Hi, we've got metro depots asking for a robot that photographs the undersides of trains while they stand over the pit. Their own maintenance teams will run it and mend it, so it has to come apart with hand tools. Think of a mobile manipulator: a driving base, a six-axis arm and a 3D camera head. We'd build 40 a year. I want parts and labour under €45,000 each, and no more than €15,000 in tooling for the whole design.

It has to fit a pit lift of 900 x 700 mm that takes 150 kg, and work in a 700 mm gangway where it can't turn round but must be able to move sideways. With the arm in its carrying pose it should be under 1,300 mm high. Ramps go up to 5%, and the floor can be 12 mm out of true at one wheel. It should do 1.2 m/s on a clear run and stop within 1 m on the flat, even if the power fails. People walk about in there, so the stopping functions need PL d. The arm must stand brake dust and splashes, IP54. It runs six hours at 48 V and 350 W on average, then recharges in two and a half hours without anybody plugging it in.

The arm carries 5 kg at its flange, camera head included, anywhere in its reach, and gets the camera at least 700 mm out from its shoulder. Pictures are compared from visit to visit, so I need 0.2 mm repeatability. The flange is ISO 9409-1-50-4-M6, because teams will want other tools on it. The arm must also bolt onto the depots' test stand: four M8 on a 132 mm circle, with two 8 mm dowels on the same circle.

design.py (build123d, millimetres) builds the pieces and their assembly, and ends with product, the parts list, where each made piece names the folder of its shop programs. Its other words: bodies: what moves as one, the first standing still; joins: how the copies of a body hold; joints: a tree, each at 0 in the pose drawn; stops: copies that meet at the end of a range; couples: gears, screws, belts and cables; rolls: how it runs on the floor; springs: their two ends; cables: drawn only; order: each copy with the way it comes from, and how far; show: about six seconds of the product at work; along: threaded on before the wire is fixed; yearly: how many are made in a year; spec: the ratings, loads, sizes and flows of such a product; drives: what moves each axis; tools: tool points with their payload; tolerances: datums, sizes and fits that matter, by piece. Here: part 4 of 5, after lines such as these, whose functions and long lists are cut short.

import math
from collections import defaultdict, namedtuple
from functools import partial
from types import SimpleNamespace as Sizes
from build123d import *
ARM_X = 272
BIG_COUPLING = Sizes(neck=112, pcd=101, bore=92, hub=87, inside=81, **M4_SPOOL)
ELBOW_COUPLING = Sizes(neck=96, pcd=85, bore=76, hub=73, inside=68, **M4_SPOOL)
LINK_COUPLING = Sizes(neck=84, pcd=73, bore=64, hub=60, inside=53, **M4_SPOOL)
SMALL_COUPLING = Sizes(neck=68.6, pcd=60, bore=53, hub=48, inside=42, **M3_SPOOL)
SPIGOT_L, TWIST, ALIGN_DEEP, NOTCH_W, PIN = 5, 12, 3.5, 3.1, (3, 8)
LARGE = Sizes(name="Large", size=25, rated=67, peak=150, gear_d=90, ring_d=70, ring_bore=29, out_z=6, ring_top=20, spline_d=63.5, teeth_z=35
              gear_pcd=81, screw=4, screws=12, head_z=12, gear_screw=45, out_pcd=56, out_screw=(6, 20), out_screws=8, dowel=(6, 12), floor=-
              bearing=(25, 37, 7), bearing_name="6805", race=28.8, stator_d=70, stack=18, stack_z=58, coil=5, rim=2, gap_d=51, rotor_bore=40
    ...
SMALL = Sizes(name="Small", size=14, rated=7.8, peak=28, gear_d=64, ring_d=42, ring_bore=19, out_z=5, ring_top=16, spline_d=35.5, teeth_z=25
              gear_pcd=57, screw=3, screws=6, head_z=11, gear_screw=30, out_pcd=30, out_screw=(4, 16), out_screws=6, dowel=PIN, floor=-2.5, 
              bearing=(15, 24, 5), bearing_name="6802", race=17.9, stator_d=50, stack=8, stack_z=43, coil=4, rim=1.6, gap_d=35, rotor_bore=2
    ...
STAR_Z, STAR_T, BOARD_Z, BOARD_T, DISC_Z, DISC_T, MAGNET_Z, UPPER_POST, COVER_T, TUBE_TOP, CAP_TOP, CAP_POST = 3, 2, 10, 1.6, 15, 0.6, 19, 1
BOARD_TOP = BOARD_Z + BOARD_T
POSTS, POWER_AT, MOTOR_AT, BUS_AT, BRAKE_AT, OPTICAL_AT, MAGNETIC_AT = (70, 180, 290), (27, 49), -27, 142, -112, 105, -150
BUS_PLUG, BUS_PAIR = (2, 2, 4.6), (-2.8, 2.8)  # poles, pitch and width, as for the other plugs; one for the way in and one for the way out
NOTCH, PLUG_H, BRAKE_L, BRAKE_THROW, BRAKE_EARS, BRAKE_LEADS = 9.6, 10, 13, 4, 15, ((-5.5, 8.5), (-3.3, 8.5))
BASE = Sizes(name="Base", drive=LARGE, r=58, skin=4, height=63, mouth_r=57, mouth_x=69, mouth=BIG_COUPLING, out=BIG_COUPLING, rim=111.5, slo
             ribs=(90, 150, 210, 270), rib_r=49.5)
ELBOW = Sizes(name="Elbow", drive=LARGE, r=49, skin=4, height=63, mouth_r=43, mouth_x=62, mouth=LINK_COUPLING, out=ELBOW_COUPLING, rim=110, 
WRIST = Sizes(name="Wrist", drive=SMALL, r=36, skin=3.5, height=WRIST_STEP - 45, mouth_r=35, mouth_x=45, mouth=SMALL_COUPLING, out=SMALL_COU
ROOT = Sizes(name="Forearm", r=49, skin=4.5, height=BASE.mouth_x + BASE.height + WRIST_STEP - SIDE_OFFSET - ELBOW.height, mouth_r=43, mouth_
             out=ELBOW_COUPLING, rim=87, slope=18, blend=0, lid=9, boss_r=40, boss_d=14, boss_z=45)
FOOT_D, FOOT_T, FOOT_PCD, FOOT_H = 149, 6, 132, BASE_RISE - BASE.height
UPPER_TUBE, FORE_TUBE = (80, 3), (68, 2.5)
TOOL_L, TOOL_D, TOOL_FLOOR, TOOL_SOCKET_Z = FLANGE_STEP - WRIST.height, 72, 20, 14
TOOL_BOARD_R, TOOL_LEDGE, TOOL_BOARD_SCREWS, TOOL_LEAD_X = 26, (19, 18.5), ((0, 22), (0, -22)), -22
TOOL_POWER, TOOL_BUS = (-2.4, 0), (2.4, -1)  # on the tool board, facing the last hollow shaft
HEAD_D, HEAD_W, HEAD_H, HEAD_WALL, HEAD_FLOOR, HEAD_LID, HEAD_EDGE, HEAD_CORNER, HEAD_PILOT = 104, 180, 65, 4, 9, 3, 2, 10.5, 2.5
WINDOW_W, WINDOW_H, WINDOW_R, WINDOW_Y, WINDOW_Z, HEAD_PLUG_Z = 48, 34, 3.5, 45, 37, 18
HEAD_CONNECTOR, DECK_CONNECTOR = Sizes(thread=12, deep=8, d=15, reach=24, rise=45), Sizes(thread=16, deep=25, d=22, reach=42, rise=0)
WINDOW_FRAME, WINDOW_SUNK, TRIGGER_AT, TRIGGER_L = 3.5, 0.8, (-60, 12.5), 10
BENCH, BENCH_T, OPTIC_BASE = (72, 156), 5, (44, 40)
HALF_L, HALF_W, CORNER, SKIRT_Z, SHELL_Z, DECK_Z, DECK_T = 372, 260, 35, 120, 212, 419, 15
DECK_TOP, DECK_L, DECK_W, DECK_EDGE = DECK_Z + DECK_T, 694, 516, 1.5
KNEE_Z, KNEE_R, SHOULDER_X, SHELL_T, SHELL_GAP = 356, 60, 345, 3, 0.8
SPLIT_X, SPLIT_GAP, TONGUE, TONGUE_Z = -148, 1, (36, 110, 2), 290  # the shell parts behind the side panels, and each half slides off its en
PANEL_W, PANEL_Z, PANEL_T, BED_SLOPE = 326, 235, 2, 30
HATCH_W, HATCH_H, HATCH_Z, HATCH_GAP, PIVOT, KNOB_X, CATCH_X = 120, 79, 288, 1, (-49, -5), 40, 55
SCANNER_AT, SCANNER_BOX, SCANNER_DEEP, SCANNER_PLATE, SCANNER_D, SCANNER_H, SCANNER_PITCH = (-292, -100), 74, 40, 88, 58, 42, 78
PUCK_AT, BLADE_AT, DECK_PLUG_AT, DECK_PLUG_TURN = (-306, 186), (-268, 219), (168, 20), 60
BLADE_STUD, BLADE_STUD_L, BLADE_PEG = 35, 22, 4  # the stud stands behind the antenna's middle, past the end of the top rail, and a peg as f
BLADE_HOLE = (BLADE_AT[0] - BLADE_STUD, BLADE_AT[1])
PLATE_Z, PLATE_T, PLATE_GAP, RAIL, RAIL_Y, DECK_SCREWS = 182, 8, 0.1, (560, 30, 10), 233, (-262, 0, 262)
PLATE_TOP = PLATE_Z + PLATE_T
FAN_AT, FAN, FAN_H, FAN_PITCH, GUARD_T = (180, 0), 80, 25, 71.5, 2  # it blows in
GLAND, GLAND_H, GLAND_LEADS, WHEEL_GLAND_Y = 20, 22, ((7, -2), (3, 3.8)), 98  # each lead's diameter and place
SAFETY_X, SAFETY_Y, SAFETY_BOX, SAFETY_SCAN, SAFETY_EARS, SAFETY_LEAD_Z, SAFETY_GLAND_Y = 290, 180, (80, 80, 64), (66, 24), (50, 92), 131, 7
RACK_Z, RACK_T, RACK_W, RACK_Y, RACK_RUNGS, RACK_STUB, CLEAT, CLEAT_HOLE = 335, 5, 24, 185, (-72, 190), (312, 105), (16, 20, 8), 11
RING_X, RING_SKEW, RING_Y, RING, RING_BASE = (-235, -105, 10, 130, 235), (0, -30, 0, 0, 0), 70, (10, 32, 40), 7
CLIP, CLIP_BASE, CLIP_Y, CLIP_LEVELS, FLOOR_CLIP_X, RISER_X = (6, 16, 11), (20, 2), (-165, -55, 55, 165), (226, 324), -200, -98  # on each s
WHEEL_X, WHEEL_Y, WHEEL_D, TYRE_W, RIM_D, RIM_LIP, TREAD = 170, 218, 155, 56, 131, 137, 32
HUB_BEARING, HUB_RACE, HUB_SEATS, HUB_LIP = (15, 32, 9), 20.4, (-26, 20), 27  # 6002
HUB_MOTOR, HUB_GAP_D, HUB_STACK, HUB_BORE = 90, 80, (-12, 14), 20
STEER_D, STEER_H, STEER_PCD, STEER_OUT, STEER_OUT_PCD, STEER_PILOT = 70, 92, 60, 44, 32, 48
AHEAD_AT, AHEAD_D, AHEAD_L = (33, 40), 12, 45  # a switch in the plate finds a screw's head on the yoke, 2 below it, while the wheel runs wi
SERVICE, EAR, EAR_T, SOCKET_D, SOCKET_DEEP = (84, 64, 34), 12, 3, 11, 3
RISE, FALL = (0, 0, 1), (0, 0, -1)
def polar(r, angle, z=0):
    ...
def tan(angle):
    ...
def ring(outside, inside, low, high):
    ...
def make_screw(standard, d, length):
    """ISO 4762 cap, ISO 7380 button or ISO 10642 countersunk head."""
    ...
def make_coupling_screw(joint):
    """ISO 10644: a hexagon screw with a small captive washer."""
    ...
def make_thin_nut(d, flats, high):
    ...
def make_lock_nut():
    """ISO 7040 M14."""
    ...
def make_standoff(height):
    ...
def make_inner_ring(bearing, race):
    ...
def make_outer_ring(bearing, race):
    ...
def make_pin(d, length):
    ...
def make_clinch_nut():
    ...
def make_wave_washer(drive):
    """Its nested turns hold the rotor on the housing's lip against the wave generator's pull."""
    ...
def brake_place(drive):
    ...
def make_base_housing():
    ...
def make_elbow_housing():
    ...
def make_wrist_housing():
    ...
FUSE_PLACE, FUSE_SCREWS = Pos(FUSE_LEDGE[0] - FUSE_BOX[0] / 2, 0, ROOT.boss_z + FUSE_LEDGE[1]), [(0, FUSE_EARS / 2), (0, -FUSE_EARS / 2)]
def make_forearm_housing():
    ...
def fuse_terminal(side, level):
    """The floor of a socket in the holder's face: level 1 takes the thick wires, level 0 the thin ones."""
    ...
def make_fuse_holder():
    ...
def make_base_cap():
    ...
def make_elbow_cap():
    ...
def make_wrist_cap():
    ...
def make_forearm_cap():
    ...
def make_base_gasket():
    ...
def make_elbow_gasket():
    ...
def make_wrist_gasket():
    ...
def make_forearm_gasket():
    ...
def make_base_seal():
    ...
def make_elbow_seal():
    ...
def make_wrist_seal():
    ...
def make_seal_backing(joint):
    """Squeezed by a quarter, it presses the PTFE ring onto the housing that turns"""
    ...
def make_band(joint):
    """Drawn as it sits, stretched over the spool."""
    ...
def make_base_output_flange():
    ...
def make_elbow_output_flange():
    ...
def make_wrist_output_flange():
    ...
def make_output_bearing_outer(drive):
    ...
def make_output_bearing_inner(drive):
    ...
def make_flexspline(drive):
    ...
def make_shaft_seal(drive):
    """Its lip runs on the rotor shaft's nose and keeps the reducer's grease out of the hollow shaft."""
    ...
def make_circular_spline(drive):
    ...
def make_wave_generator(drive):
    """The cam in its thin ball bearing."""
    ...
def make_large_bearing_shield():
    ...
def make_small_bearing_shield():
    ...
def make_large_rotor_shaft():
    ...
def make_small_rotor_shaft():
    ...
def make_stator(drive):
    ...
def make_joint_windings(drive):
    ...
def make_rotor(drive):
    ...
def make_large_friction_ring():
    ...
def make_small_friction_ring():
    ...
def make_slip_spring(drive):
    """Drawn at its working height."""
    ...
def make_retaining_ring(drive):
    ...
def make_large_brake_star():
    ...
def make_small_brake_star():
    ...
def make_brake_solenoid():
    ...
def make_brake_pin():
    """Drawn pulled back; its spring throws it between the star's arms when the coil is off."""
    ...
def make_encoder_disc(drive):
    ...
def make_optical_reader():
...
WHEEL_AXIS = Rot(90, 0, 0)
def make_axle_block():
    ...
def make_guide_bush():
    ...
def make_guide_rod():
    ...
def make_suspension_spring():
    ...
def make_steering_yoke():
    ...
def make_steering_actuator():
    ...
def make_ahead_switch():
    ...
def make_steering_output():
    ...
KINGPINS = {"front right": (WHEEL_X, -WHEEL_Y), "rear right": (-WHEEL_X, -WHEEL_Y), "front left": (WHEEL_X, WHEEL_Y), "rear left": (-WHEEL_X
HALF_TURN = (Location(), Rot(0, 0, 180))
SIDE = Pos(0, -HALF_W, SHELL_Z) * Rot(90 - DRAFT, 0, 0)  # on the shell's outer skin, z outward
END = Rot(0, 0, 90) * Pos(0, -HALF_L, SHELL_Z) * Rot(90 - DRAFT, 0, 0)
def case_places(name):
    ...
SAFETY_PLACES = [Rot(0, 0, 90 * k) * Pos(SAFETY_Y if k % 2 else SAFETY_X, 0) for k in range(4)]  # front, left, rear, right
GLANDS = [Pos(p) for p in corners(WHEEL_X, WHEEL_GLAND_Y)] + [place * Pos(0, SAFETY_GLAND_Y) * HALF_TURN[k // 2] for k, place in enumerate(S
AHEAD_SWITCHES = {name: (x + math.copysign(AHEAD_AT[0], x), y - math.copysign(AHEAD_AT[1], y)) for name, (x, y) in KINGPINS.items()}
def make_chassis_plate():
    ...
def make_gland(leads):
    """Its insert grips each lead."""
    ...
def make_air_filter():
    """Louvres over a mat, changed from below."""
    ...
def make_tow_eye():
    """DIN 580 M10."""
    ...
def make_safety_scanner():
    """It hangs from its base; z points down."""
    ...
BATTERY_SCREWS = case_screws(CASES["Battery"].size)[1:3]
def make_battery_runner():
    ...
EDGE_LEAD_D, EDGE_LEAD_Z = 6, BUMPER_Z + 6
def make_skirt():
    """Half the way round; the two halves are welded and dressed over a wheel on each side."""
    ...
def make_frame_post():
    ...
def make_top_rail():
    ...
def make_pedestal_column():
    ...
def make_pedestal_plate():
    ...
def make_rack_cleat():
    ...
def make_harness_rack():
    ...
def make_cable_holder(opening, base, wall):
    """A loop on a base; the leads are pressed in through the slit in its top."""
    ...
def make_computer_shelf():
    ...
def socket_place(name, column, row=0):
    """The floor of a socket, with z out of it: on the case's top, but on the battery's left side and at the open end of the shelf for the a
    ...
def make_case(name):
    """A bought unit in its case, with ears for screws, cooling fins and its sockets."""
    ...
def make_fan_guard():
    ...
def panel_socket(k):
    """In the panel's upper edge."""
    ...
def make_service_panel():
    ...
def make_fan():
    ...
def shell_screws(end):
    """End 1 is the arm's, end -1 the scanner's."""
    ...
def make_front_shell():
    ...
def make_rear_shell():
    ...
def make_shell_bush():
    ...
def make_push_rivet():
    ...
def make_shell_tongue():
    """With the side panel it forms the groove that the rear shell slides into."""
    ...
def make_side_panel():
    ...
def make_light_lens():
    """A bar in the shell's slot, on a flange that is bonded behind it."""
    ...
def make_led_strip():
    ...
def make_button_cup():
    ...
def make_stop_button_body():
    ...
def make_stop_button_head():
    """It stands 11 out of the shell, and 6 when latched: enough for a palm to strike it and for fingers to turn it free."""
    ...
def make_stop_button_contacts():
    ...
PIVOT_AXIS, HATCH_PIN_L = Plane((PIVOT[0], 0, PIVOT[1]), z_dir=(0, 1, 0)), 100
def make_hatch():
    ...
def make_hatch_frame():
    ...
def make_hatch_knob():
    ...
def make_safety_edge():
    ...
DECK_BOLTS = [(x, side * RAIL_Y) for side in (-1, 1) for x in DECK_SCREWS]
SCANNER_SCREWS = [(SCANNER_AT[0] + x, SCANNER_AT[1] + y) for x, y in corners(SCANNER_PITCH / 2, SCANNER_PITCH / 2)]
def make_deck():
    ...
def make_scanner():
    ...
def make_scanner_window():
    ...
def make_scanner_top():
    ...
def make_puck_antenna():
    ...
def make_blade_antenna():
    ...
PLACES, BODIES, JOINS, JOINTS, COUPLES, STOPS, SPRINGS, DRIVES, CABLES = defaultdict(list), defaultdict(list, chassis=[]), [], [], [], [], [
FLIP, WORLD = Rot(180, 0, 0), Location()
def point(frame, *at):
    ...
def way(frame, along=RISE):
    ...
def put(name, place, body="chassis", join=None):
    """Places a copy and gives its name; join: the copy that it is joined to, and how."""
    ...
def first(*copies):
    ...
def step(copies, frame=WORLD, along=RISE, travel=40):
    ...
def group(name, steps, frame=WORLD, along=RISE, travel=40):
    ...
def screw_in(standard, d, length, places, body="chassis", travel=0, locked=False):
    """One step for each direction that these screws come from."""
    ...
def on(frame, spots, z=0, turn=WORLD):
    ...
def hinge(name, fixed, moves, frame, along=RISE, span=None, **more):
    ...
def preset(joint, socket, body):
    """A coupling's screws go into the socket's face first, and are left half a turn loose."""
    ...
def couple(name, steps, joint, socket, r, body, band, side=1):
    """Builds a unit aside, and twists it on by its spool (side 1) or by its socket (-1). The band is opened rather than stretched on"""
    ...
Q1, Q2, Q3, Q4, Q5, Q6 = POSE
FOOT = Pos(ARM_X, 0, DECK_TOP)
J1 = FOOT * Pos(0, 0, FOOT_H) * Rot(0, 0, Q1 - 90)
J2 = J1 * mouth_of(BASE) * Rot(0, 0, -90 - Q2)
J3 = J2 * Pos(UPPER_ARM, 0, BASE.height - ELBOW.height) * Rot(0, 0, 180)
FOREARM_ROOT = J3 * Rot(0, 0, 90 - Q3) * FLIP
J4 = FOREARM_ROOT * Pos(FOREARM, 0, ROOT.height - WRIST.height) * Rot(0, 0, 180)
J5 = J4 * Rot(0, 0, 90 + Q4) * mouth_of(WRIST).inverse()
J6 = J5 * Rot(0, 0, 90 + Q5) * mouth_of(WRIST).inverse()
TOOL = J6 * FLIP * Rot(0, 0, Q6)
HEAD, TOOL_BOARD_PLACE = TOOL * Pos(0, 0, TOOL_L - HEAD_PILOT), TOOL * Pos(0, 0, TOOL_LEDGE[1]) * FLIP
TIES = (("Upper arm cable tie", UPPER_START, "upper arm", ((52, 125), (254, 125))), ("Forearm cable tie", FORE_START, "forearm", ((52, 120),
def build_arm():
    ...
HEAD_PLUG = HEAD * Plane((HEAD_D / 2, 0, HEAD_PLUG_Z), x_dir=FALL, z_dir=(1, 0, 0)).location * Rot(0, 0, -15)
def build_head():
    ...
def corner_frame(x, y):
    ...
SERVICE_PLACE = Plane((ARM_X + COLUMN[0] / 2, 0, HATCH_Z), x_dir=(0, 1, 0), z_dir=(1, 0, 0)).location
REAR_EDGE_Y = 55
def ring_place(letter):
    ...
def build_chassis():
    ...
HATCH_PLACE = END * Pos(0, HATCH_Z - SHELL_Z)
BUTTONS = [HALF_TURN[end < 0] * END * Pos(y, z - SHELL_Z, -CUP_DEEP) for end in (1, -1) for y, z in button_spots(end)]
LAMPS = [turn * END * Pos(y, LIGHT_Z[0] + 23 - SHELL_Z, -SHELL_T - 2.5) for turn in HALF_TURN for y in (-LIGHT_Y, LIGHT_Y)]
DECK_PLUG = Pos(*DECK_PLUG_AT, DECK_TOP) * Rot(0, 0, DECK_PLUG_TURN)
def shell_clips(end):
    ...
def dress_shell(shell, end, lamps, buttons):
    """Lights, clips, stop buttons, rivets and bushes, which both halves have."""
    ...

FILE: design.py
def build_shells():
    shell = put("Front shell", WORLD)
    build = dress_shell(shell, 1, LAMPS[:2], (0, 1))
    for turn, side in zip(HALF_TURN, (1, -1)):
        build += [step(put("Side panel", turn * SIDE * Pos(0, PANEL_Z - SHELL_Z, -PANEL_T), join=(shell, "glue")), turn * SIDE),
                  step(put("Shell tongue", turn * SIDE * Pos(side * (SPLIT_X + TONGUE[0] / 4), TONGUE_Z - SHELL_Z, -PANEL_T - SHELL_T - TONGUE[2]), join=(shell, "glue")), turn * SIDE, FALL, 10)]
    frame, hatch = put("Hatch frame", HATCH_PLACE, join=(shell, "glue")), put("Hatch", HATCH_PLACE, "hatch")
    magnet = put("Hatch magnet", HATCH_PLACE * Pos(CATCH_X, 0, -SHELL_T - 3), join=(frame, "glue"))
    striker = put("Hatch striker", HATCH_PLACE * Pos(CATCH_X, 0, -SHELL_T), "hatch", (hatch, "glue"))
    pivot = HATCH_PLACE * PIVOT_AXIS.location
    door = [first(frame), step(magnet, END)] + group("hatch leaf", [first(hatch), step(striker, END, FALL)], END)
    build += group("hatch unit", door + [step(put("Hatch pin", pivot * Pos(0, 0, -HATCH_PIN_L / 2), join=(frame, "glue")), pivot, RISE, HATCH_PIN_L + 2)], END, FALL, 20)
    build.append(step(put("Hatch knob", HATCH_PLACE * Pos(KNOB_X, 0), "hatch"), END))
    hinge("hatch", "chassis", "hatch", pivot, FALL, [0, 90], holds_by=[magnet, striker])
    STOPS.extend({"joint": "hatch", "at": end, "between": [hatch, frame]} for end in (0, 90))
    steps = group("front cover", build, WORLD, (1, 0, 0), 560) + group("rear cover", dress_shell(put("Rear shell", WORLD), -1, LAMPS[2:], (2,)), WORLD, (-1, 0, 0), 240)
    return steps + screw_in("ISO7380", 4, 12, shell_screws(1) + shell_screws(-1))


def build_deck():
    steps = [step(put("Safety edge", turn, join=(f"Skirt-{k + 1}", "glue")), turn, (1, 0, 0), 95) for k, turn in enumerate(HALF_TURN)]
    deck, top = put("Deck", Pos(0, 0, DECK_Z)), Pos(0, 0, DECK_TOP)
    aimed = [put("5G antenna", top * Pos(BLADE_HOLE)), put("Deck connector", DECK_PLUG)]
    nuts = [put(name, Pos(*at, DECK_Z) * FLIP) for name, at in (("Antenna nut", BLADE_HOLE), ("Deck connector nut", DECK_PLUG_AT))]
    steps += group("top", [first(deck), step(aimed), step(nuts, along=FALL, travel=15)]) + screw_in("ISO10642", 6, 25, on(top, DECK_BOLTS))
    steps += [step([put(name, top * Pos(SCANNER_AT)) for name in ("Laser scanner", "Laser scanner window", "Laser scanner top")], travel=65)] + screw_in("ISO4762", 4, 12, on(top, SCANNER_SCREWS, 4))
    steps.append(step(put("Wi-Fi antenna", top * Pos(PUCK_AT))))
    steps += [step([put("Foot dowel", p, join=(deck, "press")) for p in on(FOOT, FOOT_DOWELS, -9)]), step(put("Arm foot", FOOT))]
    return steps + screw_in("ISO4762", 8, 35, on(FOOT, FOOT_BOLTS, FOOT_T), locked=True) + preset(BIG_COUPLING, FOOT * Pos(0, 0, FOOT_H), "chassis")


ORDER = build_chassis() + build_deck() + couple("arm", build_arm(), BIG_COUPLING, FOOT * Pos(0, 0, FOOT_H), BASE.r, "chassis", "Foot band") + build_head()
ORDER.append({"put": [put(name, start * Pos(0, 0, z) * Rot(0, 0, a), body, (f"{body.capitalize()} tube-1", "tie")) for name, start, body, spots in TIES for z, a in spots], "in_place": "tied"})
ORDER += [step(put("Battery", *case_places("Battery")), along=(-1, 0, 0), travel=290)] + screw_in("ISO4762", 4, 10, on(*case_places("Battery"), BATTERY_SCREWS, EAR_T), locked=True)
ORDER += build_shells()

# ---------------------------------------------------------------- cables
# Rails
#   48 V, 50 Ah battery, 60 A: battery - breaker on the service panel - fuse block; the charging receiver and the panel's socket (25 A) each have a 30 A fuse there
#   48 V drive rail, 60 A: fuse block - first contactor - second contactor - fuse block; from there the arm controller (25 A) and each wheel driver (25 A)
#   48 V for the wrists, 7.5 A: the fuse in the forearm housing, where the wire steps down from 2.5 to 0.75 mm2 and the plugs from 25 to 10 A
#   24 V, 10 A, loaded with 7.5 A at most: converter - computer, network switch, safety controller, brake relay, scanner, fan, light strips, and the camera head through the deck connector
#   In each arm joint: 12 V for gates and brake and 3.3 V for logic, made on its board; at the tool socket 24 V, 0.5 A, made and fused on the tool board
# Loads
#   Arm motors (17 A and 3.4 A peak): three leads to the joint's board, which commutates from the motor encoder; the controller holds the whole arm to 25 A
#   Red and black power run from board to board through the hollow shafts, and with them the twisted bus pair, drawn as one lead
#   Arm brakes: two leads to a switch on the board; both encoder readers are soldered to it
#   Hub motors (25 A peak) with their encoders, and steering actuators: one cable each from the wheel driver of that side
#   Wheel brakes: 24 V from the brake relay; the key on the service panel lets them go for towing, also from a supply outside
#   Data: computer - switch - arm controller, safety controller, scanner and camera head; computer - wheel drivers (CAN) and both antennas
#   Each shell's lights and stop buttons come off with it at one plug, which is reached when the shell has slid out a hand's width
# Stopping
#   Three stop buttons, the radio stop, both safety edges, four safety scanners and four straight-ahead switches give two channels each into the safety controller, which also feeds them
#   Each joint's board has a second processor, which checks the angle and speed by both encoders, reports for itself, and cuts the 12 V of gates and brake
#   Protective stop, when someone enters a scanner's field: the motors ramp down and hold, the standstill is watched, and the work goes on 2 s after the field is clear
#   Emergency stop, by button, radio or edge: the motors ramp down; at standstill, or after 0.6 s at most, the torque comes off, the brakes drop and both contactors open
#   So the arm's pins fall into standing stars; only a lost supply or a ramp that isn't kept drops the brakes in motion, and then the stars slip on their friction rings
#   An emergency stop is reset from the radio transmitter, outside the fields; the button on the service panel only acknowledges a fault, and gives no power while a field is taken
#   At a reset the controller reads both mirror contacts, and closes the first contactor, then the precharge relay across the second, and then the second
#   It allows 1.5 m/s only with all four wheels straight, the arm folded by both channels and a clear field of 1.3 m (the brakes alone need 0.9 m); otherwise 0.25 m/s
BEND, RED, DARK, DATA, SIGNAL, SAFE = 3.2, "red rubber", "black rubber", "blue rubber", "grey rubber", "yellow rubber"
LOOP_BEND = 4  # radius in diameters, where a lead flexes with the steering
# Pinouts, as column and row of the sockets, the same on both copies of a unit
CONTACTOR_PINS = {"in": (0, 0), "out": (0, 1), "coil": (1, 0)}
DRIVER_PINS = {"rear hub": (0, 0), "rear steering": (1, 0), "torque off": (2, 0), "supply": (0, 1), "CAN": (1, 1), "front hub": (2, 1), "front steering": (3, 1)}


def leg(body, frame, *spots, bend=BEND):
    return [(body, Vector(point(frame, *p)), bend) for p in spots]


def station(body, at, along):
    return [body, [round(v, 2) for v in at], [round(v, 4) for v in along.normalized()]]


def cable(d, finish, route):
    """Lays a cable along straight legs and rounds each corner."""
    through = [station(*route[0][:2], route[1][1] - route[0][1])]
    for (_, a, _), (body, b, bend), (_, c, _) in zip(route, route[1:], route[2:]):
        into, away = (b - a).normalized(), (c - b).normalized()
        half = into.get_angle(away) / 2
        reach = bend * d * tan(half)
        if half < 1:
            through.append(station(body, b, into))
            continue
        middle = [station(body, b + (away - into).normalized() * (math.hypot(reach, bend * d) - bend * d), into + away)] if half > 20 else []
        through += [station(body, b - into * reach, into), *middle, station(body, b + away * reach, away)]
    CABLES.append({"d": d, "finish": finish, "through": through + [station(*route[-1][:2], route[-1][1] - route[-2][1])]})


def pole(drive, angle, offset, z):
    return polar(drive.plug_r + offset, angle, drive.wall + z)


PLUG_Z, ARCH_Z = BOARD_TOP + PLUG_H - 2, 31.5
ARM_JOINTS = [(BASE, J1, 90 - Q1, "shoulder", "chassis"), (BASE, J2, 90 + Q2, "upper arm", "shoulder"), (ELBOW, J3, 90 - Q3, "upper arm", "forearm"),
              (WRIST, J4, 90 + Q4, "forearm", "wrist 1 link"), (WRIST, J5, 90 + Q5, "wrist 1 link", "wrist 2 link"), (WRIST, J6, -Q6, "wrist 2 link", "tool")]
# A wire of the arm: its colour, its place in the bundle, and its pole in the plug
ARM_WIRES, PAIR_D = [(RED, 1, 0.5), (DARK, 0, -0.5), ("white rubber", -1, None)], 1.4


def wire_end(joint, wire, d, mouth):
    """From its plug up to the arch over the cover plate; the plugs lie in pairs, for the shaft's side and the mouth's."""
    (barrel, frame, _, body, _), (_, place, pin) = joint, wire
    drive, top = barrel.drive, ARCH_Z + (d + 0.1) * (place > 0)
    plug = (POWER_AT[mouth], pin * drive.plugs["power"][1]) if pin else (BUS_AT, BUS_PAIR[mouth])
    return leg(body, frame, pole(drive, *plug, PLUG_Z), pole(drive, *plug, top)), drive.wall + top


def shaft_side(joint, wire, d, y):
    """From the board over the cover plate and down the wire tube."""
    (barrel, frame, turn, body, output), (start, top) = joint, wire_end(joint, wire, d, 0)
    out = frame * Rot(0, 0, turn)
    return start + leg(body, out, (0, y, top)) + leg(output, out, (0, y, barrel.drive.floor + 2))


def mouth_side(joint, wire, d, y):
    """From the board through its notch and down beside the motor to the axis of the mouth."""
    (barrel, frame, _, body, _), (start, top), (high, low) = joint, wire_end(joint, wire, d, 1), joint[0].drive.drop
    return start + leg(body, frame, (high[0], y, top), (high[0], y, high[1]), (low[0], y, low[1]), (low[0], y, barrel.height))


def wire_arm():
    base, shoulder, elbow, wrist_1, wrist_2, wrist_3 = ARM_JOINTS
    x, _, z = terminal("Arm controller", 2)
    for wire in ARM_WIRES:
        big, thin = ((wire, drive.wire if wire[2] else PAIR_D, wire[1] * (drive.wire + 0.1)) for drive in (LARGE, SMALL))
        for route in (leg("chassis", WORLD, (x, big[2], z), (ARM_X, big[2], z)) + shaft_side(base, *big)[::-1],
                      mouth_side(base, *big) + shaft_side(shoulder, *big)[::-1],
                      mouth_side(shoulder, *big) + mouth_side(elbow, *big[:2], -big[2])[::-1]):
            cable(big[1], wire[0], route)
        if wire[2]:  # the power wires step down in size at the fuse holder
            (x0, y0, z0), (_, _, z1) = (point(FUSE_PLACE, *fuse_terminal(-2 * wire[2], level)) for level in (0, 1))
            cable(big[1], wire[0], shaft_side(elbow, *big) + leg("forearm", FOREARM_ROOT, (0, -big[2], z1), (x0 + 6, y0, z1), (x0, y0, z1)))
            onward = leg("forearm", FOREARM_ROOT, (x0, y0, z0), (12, y0, z0), (30, -thin[2], z0), (50, -thin[2], ROOT.height))
        else:
            onward = shaft_side(elbow, *big) + leg("forearm", FOREARM_ROOT, (0, -big[2], ROOT.height))
        inlet = (TOOL_POWER[0], TOOL_POWER[1] + wire[2] * SMALL.plugs["power"][1]) if wire[2] else TOOL_BUS
        for route in (onward + mouth_side(wrist_1, *thin)[::-1],
                      shaft_side(wrist_1, *thin) + mouth_side(wrist_2, *thin)[::-1],
                      shaft_side(wrist_2, *thin) + mouth_side(wrist_3, *thin)[::-1],
                      shaft_side(wrist_3, *thin) + leg("tool", TOOL_BOARD_PLACE, (*inlet, PLUG_Z - BOARD_Z))):
            cable(thin[1], wire[0], route)
    cable(3, SIGNAL, leg("tool", TOOL, (TOOL_LEAD_X, 0, TOOL_SOCKET_Z), (8 - TOOL_D / 2, 0, TOOL_SOCKET_Z)))
    for barrel, frame, _, body, _ in ARM_JOINTS:
        drive = barrel.drive
        for k, (finish, angle) in enumerate(((RED, 300), (DARK, 180), (DATA, 60))):
            offset, top = (1 - k) * drive.plugs["motor"][1], ARCH_Z + drive.lead * (0.5 - k)
            dx, dy, _ = polar(0.6 * drive.lead, angle)
            cable(drive.lead, finish, leg(body, frame, pole(drive, MOTOR_AT, offset, PLUG_Z), pole(drive, MOTOR_AT, offset, top), (drive.lead_r + dx, dy + 0.3, drive.wall + top),
                                          (drive.lead_r + dx, dy + 0.3, drive.stack_z + drive.stack + drive.coil)))
        for finish, (x, y) in zip((RED, DARK), BRAKE_LEADS):
            cable(0.8, finish, leg(body, frame * brake_place(drive), (x, 5, 5), (x, y, 5), (x, y, BOARD_Z)))


def terminal(name, column, row=0, copy=0):
    return point(case_places(name)[copy] * socket_place(name, column, row), 0, 0, 0)


def out_of(start, *moves):
    """A cable's end that leaves its socket sideways."""
    spots = [Vector(start)]
    for move in moves:
        spots.append(spots[-1] + Vector(move))
    return leg("chassis", WORLD, *map(tuple, spots))


def arch(d, finish, start, z, *spots):
    """From a socket to one height, along over some places, and to the other end."""
    start, end = (p if isinstance(p[0], tuple) else out_of(p) for p in (start, spots[-1]))
    route = start + leg("chassis", WORLD, *[(*tuple(p)[:2], z) for p in (start[-1][1], *spots[:-1], end[-1][1])]) + end[::-1]
    cable(d, finish, route[:1] + [b for a, b in zip(route, route[1:]) if (b[1] - a[1]).length > 0.01])


def via(letters, lane):
    """Through these rings of the rack, so far off their middles."""
    return [point(ring_place(letter), 0, lane, 0) for letter in letters]


def past_rack(route, dx, dy):
    """A lead that rises right under the rack leans so far aside."""
    x, y, _ = route[-1][1]
    return route + out_of((x, y, RACK_Z - 85), (dx, dy, 65))


def clipped(end, first=0):
    """Through the clips on a shell's end wall."""
    return [point(place, 0, 0, CLIP_BASE[1] + CLIP[2] / 2) for place in shell_clips(end)[first:]]


def through_gland(gland, k):
    """Lead k of a gland; under the battery it runs forward before it rises, the longest through a clip."""
    (x, y, _), low = point(gland, GLAND_LEADS[k][1], 0, 0), PLATE_TOP + (19, 7)[k]
    forward = [(x, y, low), *[(FLOOR_CLIP_X, y + 7 * k, PLATE_TOP + 7)] * (x < FLOOR_CLIP_X), (RISER_X, y + 9 * k, low)]
    return leg("chassis", WORLD, (x, y, PLATE_Z), *forward * (x < RISER_X))


def hub(name, k):
    """The motor's (0) or the brake's lead (1). It hangs in a loop inboard, away from the tyre, which is long enough for the steering's range."""
    (x, y), dx = KINGPINS[name], GLAND_LEADS[k][1]
    king, gland, loop, z = corner_frame(x, y), WHEEL_Y - WHEEL_GLAND_Y, (208, 178)[k], (0, 27)[k]
    hang = [(x + dx, math.copysign(WHEEL_Y - inboard, y), height) for inboard, height in ((loop, (135, 134)[k]), (gland, (131, 150)[k]))]
    free = leg(f"{name} suspension", king, (0, -BLOCK_FACE * k, z), (0, loop, z), bend=LOOP_BEND) + leg("chassis", WORLD, *hang, bend=LOOP_BEND)
    return free + through_gland(Pos(x, math.copysign(WHEEL_GLAND_Y, y)), k)


def safety_scanner(side, k):
    """From the scanner's flank round into its gland."""
    corner, reach = Vector(point(GLANDS[4 + side], GLAND_LEADS[k][1], 0, SAFETY_LEAD_Z)), Vector(way(SAFETY_PLACES[side], (0, SAFETY_GLAND_Y - SAFETY_BOX[1] / 2, 0)))
    return out_of(corner - reach, reach) + through_gland(GLANDS[4 + side], k)


def wire_base():
    fuse, low, safe, computer, port, brake, precharge, plug = (partial(terminal, name) for name in (
        "Fuse block", "Converter", "Safety controller", "Computer", "Network switch", "Brake relay", "Precharge relay", "Shell plug"))
    contactor = [{use: terminal("Contactor", *pin, copy) for use, pin in CONTACTOR_PINS.items()} for copy in (0, 1)]
    left, right = ({use: terminal("Wheel driver", *pin, copy) for use, pin in DRIVER_PINS.items()} for copy in (0, 1))
    beside = lambda spot, dy: (spot[0], spot[1] + dy, spot[2])
    arm = lambda k: out_of(terminal("Arm controller", k), (30, 0, 0))
    panel = lambda k: point(SERVICE_PLACE * panel_socket(k), 0, 0, 0)
    deck_plug = lambda y: (DECK_PLUG_AT[0], DECK_PLUG_AT[1] + y, DECK_TOP - DECK_CONNECTOR.deep)
    scanner = lambda x: out_of((SCANNER_AT[0] + x, SCANNER_AT[1] - SCANNER_BOX / 2, 408), (0, -45, 0))
    edge = lambda end, y: leg("chassis", WORLD, *[(end * x, side, z) for x, side, z in ((HALF_L, 0, EDGE_LEAD_Z), (348, 0, EDGE_LEAD_Z), (348, y, PLATE_TOP + 7), (260 if end > 0 else -RISER_X, y, PLATE_TOP + 7))])
    lamp = lambda k, end: out_of(point(LAMPS[k], 0, 14 * end, -4), ((24 + 4 * end) * (1 if k > 1 else -1), 0, 0))  # a way in and a way out on each strip
    button = lambda k: out_of(point(BUTTONS[k], 0, 0, -47), way(BUTTONS[k], (0, 0, -15)))
    steering = lambda name: (*KINGPINS[name], PLATE_TOP + STEER_H)
    ahead = lambda name: past_rack(out_of((*AHEAD_SWITCHES[name], PLATE_Z + AHEAD_L)), 8, -math.copysign(10, KINGPINS[name][1]))
    fan = (FAN_AT[0] + 22, FAN_AT[1] - 36, PLATE_TOP + FAN_H)
    # Battery and charging
    arch(6, RED, out_of(terminal("Battery", 1), (0, 22, 0)), 352, *via("ABCDEO", 3), panel(5))
    arch(6, RED, panel(4), 360, *via("OEDCBA", 7), fuse(3, 1))
    arch(6, DARK, out_of(terminal("Battery", 0), (0, 30, 0)), 352, fuse(1, 1))
    arch(7, DARK, terminal("Charging receiver", 0), 383, *via("LKBA", 0), fuse(0, 1))
    arch(7, DARK, panel(3), 372, *via("OEDCB", 6), fuse(4, 1))
    # Drive rail
    arch(6, RED, fuse(4), 286, contactor[0]["in"])
    arch(6, RED, contactor[0]["out"], 274, contactor[1]["in"])
    arch(6, RED, contactor[1]["out"], 352, *via("A", 10), fuse(3))
    arch(2, RED, beside(precharge(0), -2), 256, beside(contactor[1]["in"], 4.2))
    arch(2, RED, beside(precharge(0), 2), 256, beside(contactor[1]["out"], -4.2))
    arch(7, DARK, fuse(1), 367, *via("AB", -8), arm(4))
    arch(7, DARK, fuse(2, 1), 365, *via("ABC", 1), left["supply"])
    arch(7, DARK, fuse(2), 359, *via("ABKL", -5), (RACK_RUNGS[0], -100), right["supply"])
    # 24 V
    arch(4, DARK, fuse(0), 373, *via("ABKL", -7), low(0, 1))
    arch(3, DARK, low(1, 1), 350, *via("LK", 3), safe(3, 1))
    arch(3, DARK, low(4), 344, computer(1))
    arch(3, DARK, low(2, 1), 346, port(1))
    arch(3, DARK, low(2), 357, *via("HIJ", -12), brake(0))
    arch(3, DARK, low(3, 1), 382, *via("INM", -3), plug(0))
    arch(3, DARK, low(0), 356, *via("GF", 9), plug(1, 0, 1))
    arch(3, DARK, low(4, 1), 286, fan)
    arch(3, DARK, low(3), 352, *via("N", -1), deck_plug(-3))
    arch(3, DARK, low(1), 373, *via("GF", -10), scanner(-10))
    # Data
    arch(4, DATA, port(0), 368, *via("LGF", 0), scanner(10))
    arch(4, DATA, port(4), 370, deck_plug(3))
    arch(4, DATA, port(3), 348, computer(2, 1))
    arch(4, DATA, port(5), 338, arm(1))
    arch(4, DATA, port(2), 322, safe(0, 2))
    arch(4, DATA, computer(2), 368, *via("IJP", 2), panel(1))
    arch(3, SIGNAL, computer(3, 1), 344, left["CAN"])
    arch(3, SIGNAL, computer(3), 346, right["CAN"])
    arch(3, DARK, computer(0, 1), 377, *via("KBA", -6), (*PUCK_AT, DECK_Z))
    arch(3, DARK, computer(1, 1), 374, *via("BA", -1), (*BLADE_HOLE, DECK_TOP - BLADE_STUD_L))
    # The safety controller's inputs
    arch(3, SAFE, safe(4, 3), 378, *via("CDEO", 7), panel(2))
    arch(3, SAFE, safe(5, 2), 372, *via("DMN", -1), terminal("Radio stop receiver", 0))
    arch(4, SAFE, safe(3, 3), 378, *via("CDE", 12), plug(0, 1))
    arch(4, SAFE, safe(2, 2), 351, *via("KLG", 7), plug(2, 0, 1))
    arch(3, SAFE, safe(4, 2), 368, *via("D", -1), edge(1, 128))
    arch(3, SAFE, safe(0, 1), 286, edge(-1, REAR_EDGE_Y))
    arch(7, SAFE, safe(5), 359, *via("D", -7), safety_scanner(0, 0))
    arch(3, SAFE, safe(5, 1), 362, *via("DE", 0), safety_scanner(0, 1))
    arch(7, SAFE, safe(2, 1), 298, safety_scanner(1, 0))
    arch(3, SAFE, safe(0, 3), 298, safety_scanner(1, 1))
    arch(7, SAFE, safe(1), 302, safety_scanner(2, 0))
    arch(3, SAFE, safe(0), 284, safety_scanner(2, 1))
    arch(7, SAFE, safe(3), 383, *via("KLH", -8), past_rack(safety_scanner(3, 0), 0, 20))
    arch(3, SAFE, safe(4), 353, *via("KLH", 0), past_rack(safety_scanner(3, 1), 0, 22))
    arch(3, SAFE, safe(6), 366, *via("MN", -12), ahead("front right"))
    arch(3, SAFE, safe(2), 366, *via("KLG", 5), ahead("rear right"))
    arch(3, SAFE, safe(4, 1), 351, *via("D", -7), ahead("front left"))
    arch(3, SAFE, safe(3, 2), 353, *via("B", -9), ahead("rear left"))
    arch(4, SAFE, button(0), 230, *clipped(1, 1), plug(2))
    arch(4, SAFE, button(1), 234, plug(1))
    arch(4, SAFE, button(2), 226, plug(2, 1, 1))
    # Its outputs; each lead also brings a mirror contact or a safe signal back
    arch(3, SAFE, safe(1, 1), 304, contactor[0]["coil"])
    arch(3, SAFE, safe(2, 3), 284, contactor[1]["coil"])
    arch(3, SAFE, safe(1, 3), 280, precharge(1))
    arch(4, SAFE, safe(6, 2), 294, arm(3))
    arch(4, SAFE, safe(5, 3), 282, left["torque off"])
    arch(4, SAFE, safe(6, 1), 351, *via("MN", -7), right["torque off"])
    arch(3, SAFE, safe(6, 3), 377, *via("DMN", -3), brake(2, 1))
    # Lights
    arch(2.5, DARK, plug(2, 1), 244, lamp(1, 1))
    arch(2.5, DARK, plug(0, 0, 1), 310, lamp(3, 1))
    arch(2.5, DARK, lamp(0, -1), 222, *clipped(1), lamp(1, -1))
    arch(2.5, DARK, lamp(2, -1), 324, *clipped(-1), lamp(3, -1))
    # Wheels
    arch(4, DARK, brake(3, 1), 359, *via("P", 4), panel(0))
    arch(7, DARK, right["front hub"], 254, hub("front right", 0))
    arch(3, DARK, brake(0, 1), 264, hub("front right", 1))
    arch(5, DARK, right["front steering"], 300, steering("front right"))
    arch(7, DARK, right["rear hub"], 256, (-70, -143), hub("rear right", 0))  # between the converter's two rows of leads
    arch(3, DARK, brake(2), 373, *via("JIH", 4), hub("rear right", 1))
    arch(5, DARK, right["rear steering"], 351, *via("HG", -6), steering("rear right"))
    arch(7, DARK, left["front hub"], 254, hub("front left", 0))
    arch(3, DARK, brake(1, 1), 358, *via("NM", 2), hub("front left", 1))
    arch(5, DARK, left["front steering"], 302, steering("front left"))
    arch(7, DARK, left["rear hub"], 276, hub("rear left", 0))
    arch(3, DARK, brake(1), 377, *via("IHLK", 3), hub("rear left", 1))
    arch(5, DARK, left["rear steering"], 384, *via("CB", 2), steering("rear left"))
    for name, (x, y) in KINGPINS.items():  # the motor's cable ends in the axle, and its cores turn out through the slot, where they are potted
        axle, coils = corner_frame(x, y) * WHEEL_AXIS, HUB_STACK[1] + 2
        for finish, (dx, dy, z, r) in zip((RED, DARK, DATA, SIGNAL), ((-2.4, 0, coils, 26), (0, 0, coils, 26), (2.4, 0, coils, 26), (0, 2.4, coils - 4, 25))):
            cable(2.3, finish, leg(f"{name} suspension", axle, (dx, dy, 0), (dx, dy, z), (dx, r, z)))


# The camera cable as it hangs in this pose: from the head to the forearm's ties, round the elbow, and from the upper arm's ties round the foot.
# The joints' ranges are the arm's own. With the head on, the controller's safe limits hold the base within 150 degrees of this pose, the elbow from -45 to 180 and wrists 1 and 3 within 75,
# which the cable's loops allow with a tenth to spare, and wrist 2 from -15 to 75, which also keeps the head 15 off wrist 1. Its spiral wrap is drawn as a plain sheath
WRAP = {"wrist": [("tool", (70, 28, 990)), ("wrist 2 link", (117, -6, 938)), ("wrist 1 link", (162, 9, 917)), ("wrist 1 link", (171, 86, 930)), ("forearm", (144, 148, 936)), ("forearm", (101, 165, 916))],
        "forearm": [("forearm", (46, 181, 798))],
        "elbow": [("forearm", (8, 195, 634)), ("forearm", (-6, 213, 570)), ("upper arm", (-62, 226, 515)), ("upper arm", (-125, 178, 522)), ("upper arm", (-107, 85, 548))],
        "foot": [("upper arm", (135, -70, 468)), ("shoulder", (199, -103, 451))]
        + [("chassis", p) for p in ((270, -130, 444), (348, -119, 441), (381, -52, 399), (398, 22, 377), (393, 96, 403), (345, 153, 445), (280, 177, 459), (215, 137, 456))]}


def wire_head():
    (upper_low, upper_high), (fore_low, fore_high) = ([(body, point(start, *polar(tube[0] / 2 + WRAP_D / 2 + 3, a, z)), way(start, FALL)) for z, a in spots]
                                                      for (_, start, body, spots), tube in zip(TIES, (UPPER_TUBE, FORE_TUBE)))
    start, end = HEAD_PLUG * outlet(HEAD_CONNECTOR).location, DECK_PLUG * outlet(DECK_CONNECTOR).location
    route = [("tool", point(start, 0, 0, HEAD_CONNECTOR.reach), way(start)), *WRAP["wrist"], fore_high, *WRAP["forearm"], fore_low, *WRAP["elbow"], upper_high, upper_low, *WRAP["foot"],
             ("chassis", point(end, 0, 0, DECK_CONNECTOR.reach), way(end, FALL))]
    spots = [Vector(row[1]) for row in route]
    heading = lambda k: Vector(route[k][2]) if len(route[k]) > 2 else (spots[k] - spots[k - 1]).normalized() + (spots[k + 1] - spots[k]).normalized()
    CABLES.append({"d": WRAP_D, "finish": DARK, "through": [station(row[0], spots[k], heading(k)) for k, row in enumerate(route)]})
    face, inner, (y, z) = HEAD_D / 2, HEAD_D / 2 - HEAD_CONNECTOR.deep, TRIGGER_AT
    cable(4, DARK, leg("tool", HEAD, (face + TRIGGER_L, y, z), (face + 24, y, z), (face + 24, -32, z), (face + 11, -20, HEAD_PLUG_Z), (face + 11, -7, HEAD_PLUG_Z)))
    cable(2, DARK, leg("tool", HEAD, (face - 5, y, z), (face - 9, y, z), (30, y, 18), (OPTIC_X + OPTIC_BASE[0] / 2, y, 18)))
    for side in (1, -1):
        cable(3, DARK, leg("tool", HEAD, (inner, 2 * side, HEAD_PLUG_Z), (30, 2 * side, HEAD_PLUG_Z), (0, 6 * side, 30), (0, side * (WINDOW_Y - OPTIC_BASE[1] / 2), 30)))


wire_arm()
wire_base()
wire_head()


def copies(name, piece):
    return [place * piece for place in PLACES[name]]


if __name__ == "__main__":
    assembly = Compound(children=[
        *copies("Chassis plate", make_chassis_plate()),  # Chassis plate
        *copies("Frame post", make_frame_post()),  # Frame post
        *copies("Top rail", make_top_rail()),  # Top rail
        *copies("Skirt", make_skirt()),  # Skirt
        *copies("Pedestal column", make_pedestal_column()),  # Pedestal column
        *copies("Pedestal plate", make_pedestal_plate()),  # Pedestal plate
        *copies("Battery runner", make_battery_runner()),  # Battery runner
        *copies("Rack cleat", make_rack_cleat()),  # Rack cleat
        *copies("Harness rack", make_harness_rack()),  # Harness rack
        *copies("Computer shelf", make_computer_shelf()),  # Computer shelf
        *copies("Front shell", make_front_shell()),  # Front shell
        *copies("Rear shell", make_rear_shell()),  # Rear shell
        *copies("Shell bush", make_shell_bush()),  # Shell bush
        *copies("Shell tongue", make_shell_tongue()),  # Shell tongue
        *copies("Side panel", make_side_panel()),  # Side panel
        *copies("Light lens", make_light_lens()),  # Light lens
        *copies("Button cup", make_button_cup()),  # Button cup
        *copies("Hatch frame", make_hatch_frame()),  # Hatch frame
        *copies("Hatch", make_hatch()),  # Hatch
        *copies("Deck", make_deck()),  # Deck
        *copies("Steering yoke", make_steering_yoke()),  # Steering yoke
        *copies("Guide rod", make_guide_rod()),  # Guide rod
        *copies("Suspension spring", make_suspension_spring()),  # Suspension spring
        *copies("Axle block", make_axle_block()),  # Axle block
        *copies("Wheel axle", make_wheel_axle()),  # Wheel axle
        *copies("Axle spacer", make_axle_spacer()),  # Axle spacer
        *copies("Wheel rim", make_wheel_rim()),  # Wheel rim
        *copies("Wheel cover", make_wheel_cover()),  # Wheel cover
        *copies("Arm foot", make_arm_foot()),  # Arm foot
        *copies("Base housing", make_base_housing()),  # Base housing
        *copies("Base output flange", make_base_output_flange()),  # Base output flange
        *copies("Base gasket", make_base_gasket()),  # Base gasket
        *copies("Base cap", make_base_cap()),  # Base cap
        *copies("Base seal", make_base_seal()),  # Base seal
        *copies("Elbow housing", make_elbow_housing()),  # Elbow housing
        *copies("Elbow output flange", make_elbow_output_flange()),  # Elbow output flange
        *copies("Elbow gasket", make_elbow_gasket()),  # Elbow gasket
        *copies("Elbow cap", make_elbow_cap()),  # Elbow cap
        *copies("Elbow seal", make_elbow_seal()),  # Elbow seal
        *copies("Wrist housing", make_wrist_housing()),  # Wrist housing
        *copies("Wrist output flange", make_wrist_output_flange()),  # Wrist output flange
        *copies("Wrist gasket", make_wrist_gasket()),  # Wrist gasket
        *copies("Wrist cap", make_wrist_cap()),  # Wrist cap
        *copies("Wrist seal", make_wrist_seal()),  # Wrist seal
        *copies("Forearm housing", make_forearm_housing()),  # Forearm housing
        *copies("Forearm gasket", make_forearm_gasket()),  # Forearm gasket
        *copies("Forearm cap", make_forearm_cap()),  # Forearm cap
        *copies("Shoulder collar", make_shoulder_collar()),  # Shoulder collar
        *copies("Elbow collar", make_elbow_collar()),  # Elbow collar
        *copies("Forearm collar", make_forearm_collar()),  # Forearm collar
        *copies("Wrist collar", make_wrist_collar()),  # Wrist collar
        *copies("Upper arm tube", make_upper_arm_tube()),  # Upper arm tube
        *copies("Forearm tube", make_forearm_tube()),  # Forearm tube
        *copies("Tool flange", make_tool_flange()),  # Tool flange
        *copies("Head body", make_head_body()),  # Head body
        *copies("Head lid", make_head_lid()),  # Head lid
        *copies("Optical bench", make_optical_bench()),  # Optical bench
        *copies("Large rotor shaft", make_large_rotor_shaft()),  # Large rotor shaft
        *copies("Large bearing shield", make_large_bearing_shield()),  # Large bearing shield
        *copies("Large wire tube", make_large_wire_tube()),  # Large wire tube
        *copies("Large friction ring", make_large_friction_ring()),  # Large friction ring
        *copies("Large brake star", make_large_brake_star()),  # Large brake star
        *copies("Large joint board", make_large_joint_board()),  # Large joint board
        *copies("Large cover plate", make_large_cover_plate()),  # Large cover plate
        *copies("Small rotor shaft", make_small_rotor_shaft()),  # Small rotor shaft
        *copies("Small bearing shield", make_small_bearing_shield()),  # Small bearing shield
        *copies("Small wire tube", make_small_wire_tube()),  # Small wire tube
        *copies("Small friction ring", make_small_friction_ring()),  # Small friction ring
        *copies("Small brake star", make_small_brake_star()),  # Small brake star
        *copies("Small joint board", make_small_joint_board()),  # Small joint board
        *copies("Small cover plate", make_small_cover_plate()),  # Small cover plate
        *copies("Tool board", make_tool_board()),  # Tool board
        *copies("Large stator", make_stator(LARGE)),  # Large stator
        *copies("Large windings", make_joint_windings(LARGE)),  # Large windings
        *copies("Large rotor", make_rotor(LARGE)),  # Large rotor
        *copies("Large bearing inner ring", make_inner_ring(LARGE.bearing, LARGE.race)),  # Large bearing inner ring
        *copies("Large bearing outer ring", make_outer_ring(LARGE.bearing, LARGE.race)),  # Large bearing outer ring
        *copies("Large slip spring", make_slip_spring(LARGE)),  # Large slip spring
        *copies("Large retaining ring", make_retaining_ring(LARGE)),  # Large retaining ring
        *copies("Large tube liner", make_tube_liner(LARGE)),  # Large tube liner
        *copies("Large tube bearing inner ring", make_steady_inner(LARGE)),  # Large tube bearing inner ring
        *copies("Large tube bearing outer ring", make_steady_outer(LARGE)),  # Large tube bearing outer ring
        *copies("Large shaft seal", make_shaft_seal(LARGE)),  # Large shaft seal
        *copies("Large power connector", make_connector(*LARGE.plugs["power"])),  # Large power connector
        *copies("Large motor connector", make_connector(*LARGE.plugs["motor"])),  # Large motor connector
        *copies("Large wave washer", make_wave_washer(LARGE)),  # Large wave washer
        *copies("Large wave generator", make_wave_generator(LARGE)),  # Large wave generator
        *copies("Large flexspline", make_flexspline(LARGE)),  # Large flexspline
        *copies("Large circular spline", make_circular_spline(LARGE)),  # Large circular spline
        *copies("Large output bearing outer ring", make_output_bearing_outer(LARGE)),  # Large output bearing outer ring
        *copies("Large output bearing inner ring", make_output_bearing_inner(LARGE)),  # Large output bearing inner ring
        *copies("Large motor encoder disc", make_encoder_disc(LARGE)),  # Large motor encoder disc
        *copies("Large output encoder ring", make_magnet_ring(LARGE)),  # Large output encoder ring
        *copies("Small stator", make_stator(SMALL)),  # Small stator
        *copies("Small windings", make_joint_windings(SMALL)),  # Small windings
        *copies("Small rotor", make_rotor(SMALL)),  # Small rotor
        *copies("Small bearing inner ring", make_inner_ring(SMALL.bearing, SMALL.race)),  # Small bearing inner ring
        *copies("Small bearing outer ring", make_outer_ring(SMALL.bearing, SMALL.race)),  # Small bearing outer ring
        *copies("Small slip spring", make_slip_spring(SMALL)),  # Small slip spring
        *copies("Small retaining ring", make_retaining_ring(SMALL)),  # Small retaining ring
        *copies("Small tube liner", make_tube_liner(SMALL)),  # Small tube liner
        *copies("Small tube bearing inner ring", make_steady_inner(SMALL)),  # Small tube bearing inner ring
        *copies("Small tube bearing outer ring", make_steady_outer(SMALL)),  # Small tube bearing outer ring
        *copies("Small shaft seal", make_shaft_seal(SMALL)),  # Small shaft seal
        *copies("Small power connector", make_connector(*SMALL.plugs["power"])),  # Small power connector
        *copies("Small motor connector", make_connector(*SMALL.plugs["motor"])),  # Small motor connector
        *copies("Small wave washer", make_wave_washer(SMALL)),  # Small wave washer
        *copies("Small wave generator", make_wave_generator(SMALL)),  # Small wave generator
        *copies("Small flexspline", make_flexspline(SMALL)),  # Small flexspline
        *copies("Small circular spline", make_circular_spline(SMALL)),  # Small circular spline
        *copies("Small output bearing outer ring", make_output_bearing_outer(SMALL)),  # Small output bearing outer ring
        *copies("Small output bearing inner ring", make_output_bearing_inner(SMALL)),  # Small output bearing inner ring
        *copies("Small motor encoder disc", make_encoder_disc(SMALL)),  # Small motor encoder disc
        *copies("Small output encoder ring", make_magnet_ring(SMALL)),  # Small output encoder ring
        *copies("Brake solenoid", make_brake_solenoid()),  # Brake solenoid
        *copies("Brake pin", make_brake_pin()),  # Brake pin
        *copies("Motor encoder reader", make_optical_reader()),  # Motor encoder reader
        *copies("Output encoder reader", make_magnetic_reader()),  # Output encoder reader
        *copies("Bus connector", make_connector(*BUS_PLUG)),  # Bus connector
        *copies("Board standoff", make_standoff(BOARD_Z)),  # Board standoff
        *copies("Plate standoff", make_standoff(UPPER_POST)),  # Plate standoff
        *copies("Cap standoff", make_standoff(CAP_POST)),  # Cap standoff

        *copies("Foot band", make_band(BIG_COUPLING)),  # Foot band
        *copies("Base band", make_band(BIG_COUPLING)),  # Base band
        *copies("Elbow band", make_band(ELBOW_COUPLING)),  # Elbow band
        *copies("Elbow link band", make_band(LINK_COUPLING)),  # Elbow link band
        *copies("Forearm link band", make_band(LINK_COUPLING)),  # Forearm link band
        *copies("Wrist band", make_band(SMALL_COUPLING)),  # Wrist band
        *copies("Base seal backing", make_seal_backing(BASE.out)),  # Base seal backing
        *copies("Elbow seal backing", make_seal_backing(ELBOW.out)),  # Elbow seal backing
        *copies("Wrist seal backing", make_seal_backing(WRIST.out)),  # Wrist seal backing
        *copies("Upper arm cable tie", make_cable_tie(UPPER_TUBE)),  # Upper arm cable tie
        *copies("Forearm cable tie", make_cable_tie(FORE_TUBE)),  # Forearm cable tie
        *copies("Wrist fuse holder", make_fuse_holder()),  # Wrist fuse holder
        *copies("Tool socket", make_tool_socket()),  # Tool socket
        *copies("Flange dowel", make_pin(6, 12)),  # Flange dowel
        *copies("Clocking pin", make_pin(*PIN)),  # Clocking pin
        *copies("Foot dowel", make_pin(8, 14)),  # Foot dowel
        *copies("Head window", make_window()),  # Head window
        *copies("Camera", make_optic(30)),  # Camera
        *copies("Pattern projector", make_optic(26)),  # Pattern projector
        *copies("Head connector", make_angled_connector(HEAD_CONNECTOR)),  # Head connector
        *copies("Trigger connector", make_trigger_connector()),  # Trigger connector
        *copies("Deck connector", make_angled_connector(DECK_CONNECTOR)),  # Deck connector
        *copies("Head connector nut", make_thin_nut(HEAD_CONNECTOR.thread, 14, 3)),  # Head connector nut
        *copies("Deck connector nut", make_thin_nut(DECK_CONNECTOR.thread, 24, 8)),  # Deck connector nut
        *copies("Antenna nut", make_thin_nut(10, 16, 5)),  # Antenna nut
        *copies("Steering actuator", make_steering_actuator()),  # Steering actuator
        *copies("Steering actuator output", make_steering_output()),  # Steering actuator output
        *copies("Cable gland", make_gland(GLAND_LEADS)),  # Cable gland
        *copies("Column gland", make_gland([(LARGE.wire if pin else PAIR_D, place * (LARGE.wire + 0.1)) for _, place, pin in ARM_WIRES])),  # Column gland
        *copies("Cable ring", make_cable_holder(RING, (RING[0], RING_BASE), 2)),  # Cable ring
        *copies("Cable clip", make_cable_holder(CLIP, CLIP_BASE, 1.2)),  # Cable clip
        *copies("Straight-ahead switch", make_ahead_switch()),  # Straight-ahead switch
        *copies("Switch nut", make_thin_nut(AHEAD_D, 18, 6)),  # Switch nut
        *copies("Tow eye", make_tow_eye()),  # Tow eye
        *copies("Air filter", make_air_filter()),  # Air filter
        *copies("Safety laser scanner", make_safety_scanner()),  # Safety laser scanner
        *copies("Tyre", make_tyre()),  # Tyre
        *copies("Push rivet", make_push_rivet()),  # Push rivet
        *copies("Hub plug", make_hub_plug()),  # Hub plug
        *copies("Wheel brake", make_wheel_brake()),  # Wheel brake
        *copies("Wheel brake disc", make_wheel_brake_disc()),  # Wheel brake disc
        *copies("Guide bush", make_guide_bush()),  # Guide bush
        *copies("Hub motor rotor", make_hub_magnets()),  # Hub motor rotor
        *copies("Hub motor stator", make_hub_stator()),  # Hub motor stator
        *copies("Hub motor windings", make_hub_windings()),  # Hub motor windings
        *copies("Wheel bearing inner ring", make_inner_ring(HUB_BEARING, HUB_RACE)),  # Wheel bearing inner ring
        *copies("Wheel bearing outer ring", make_outer_ring(HUB_BEARING, HUB_RACE)),  # Wheel bearing outer ring
        *copies("Axle nut", make_lock_nut()),  # Axle nut
        *copies("Rebound washer", ring(18, 6.4, 0, 1.6)),  # Rebound washer
        *copies("Clinch nut", make_clinch_nut()),  # Clinch nut
        *copies("Battery", make_case("Battery")),  # Battery
        *copies("Arm controller", make_case("Arm controller")),  # Arm controller
        *copies("Computer", make_case("Computer")),  # Computer
        *copies("Network switch", make_case("Network switch")),  # Network switch
        *copies("Contactor", make_case("Contactor")),  # Contactor
        *copies("Precharge relay", make_case("Precharge relay")),  # Precharge relay
        *copies("Safety controller", make_case("Safety controller")),  # Safety controller
        *copies("Radio stop receiver", make_case("Radio stop receiver")),  # Radio stop receiver
        *copies("Converter", make_case("Converter")),  # Converter
        *copies("Fuse block", make_case("Fuse block")),  # Fuse block
        *copies("Brake relay", make_case("Brake relay")),  # Brake relay
        *copies("Shell plug", make_case("Shell plug")),  # Shell plug
        *copies("Charging receiver", make_case("Charging receiver")),  # Charging receiver
        *copies("Wheel driver", make_case("Wheel driver")),  # Wheel driver
        *copies("Service panel", make_service_panel()),  # Service panel
        *copies("Fan", make_fan()),  # Fan
        *copies("Fan guard", make_fan_guard()),  # Fan guard
        *copies("LED strip", make_led_strip()),  # LED strip
        *copies("Safety edge", make_safety_edge()),  # Safety edge
        *copies("Hatch knob", make_hatch_knob()),  # Hatch knob
        *copies("Emergency stop button", make_stop_button_body()),  # Emergency stop button
        *copies("Emergency stop button head", make_stop_button_head()),  # Emergency stop button head
        *copies("Emergency stop button nut", ring(29, 22, 0, 6)),  # Emergency stop button nut
        *copies("Emergency stop button contacts", make_stop_button_contacts()),  # Emergency stop button contacts
        *copies("Hatch magnet", make_pin(6, 3)),  # Hatch magnet
        *copies("Hatch striker", make_pin(8, 0.8)),  # Hatch striker
        *copies("Hatch pin", make_pin(2, HATCH_PIN_L)),  # Hatch pin
        *copies("Laser scanner", make_scanner()),  # Laser scanner
        *copies("Laser scanner window", make_scanner_window()),  # Laser scanner window
        *copies("Laser scanner top", make_scanner_top()),  # Laser scanner top
        *copies("Wi-Fi antenna", make_puck_antenna()),  # Wi-Fi antenna
        *copies("5G antenna", make_blade_antenna()),  # 5G antenna
        *copies("Coupling screw M3x8, thread lock", make_coupling_screw(SMALL_COUPLING)),  # Coupling screw M3x8, thread lock
        *copies("Coupling screw M4x12, thread lock", make_coupling_screw(BIG_COUPLING)),  # Coupling screw M4x12, thread lock
        *copies("Button screw M3x8", make_screw("ISO7380", 3, 8)),  # Button screw M3x8
        *copies("Button screw M4x12", make_screw("ISO7380", 4, 12)),  # Button screw M4x12
        *copies("Button screw M4x12, thread lock", make_screw("ISO7380", 4, 12)),  # Button screw M4x12, thread lock
        *copies("Button screw M5x10, thread lock", make_screw("ISO7380", 5, 10)),  # Button screw M5x10, thread lock
        *copies("Cap screw M2x6, thread lock", make_screw("ISO4762", 2, 6)),  # Cap screw M2x6, thread lock
        *copies("Cap screw M3x8", make_screw("ISO4762", 3, 8)),  # Cap screw M3x8
        *copies("Cap screw M3x8, thread lock", make_screw("ISO4762", 3, 8)),  # Cap screw M3x8, thread lock
        *copies("Cap screw M3x10", make_screw("ISO4762", 3, 10)),  # Cap screw M3x10
        *copies("Cap screw M3x12, thread lock", make_screw("ISO4762", 3, 12)),  # Cap screw M3x12, thread lock
        *copies("Cap screw M3x14, thread lock", make_screw("ISO4762", 3, 14)),  # Cap screw M3x14, thread lock
        *copies("Cap screw M3x30, thread lock", make_screw("ISO4762", 3, 30)),  # Cap screw M3x30, thread lock
        *copies("Cap screw M4x8", make_screw("ISO4762", 4, 8)),  # Cap screw M4x8
        *copies("Cap screw M4x10", make_screw("ISO4762", 4, 10)),  # Cap screw M4x10
        *copies("Cap screw M4x10, thread lock", make_screw("ISO4762", 4, 10)),  # Cap screw M4x10, thread lock
        *copies("Cap screw M4x12", make_screw("ISO4762", 4, 12)),  # Cap screw M4x12
        *copies("Cap screw M4x16, thread lock", make_screw("ISO4762", 4, 16)),  # Cap screw M4x16, thread lock
        *copies("Cap screw M4x30, thread lock", make_screw("ISO4762", 4, 30)),  # Cap screw M4x30, thread lock
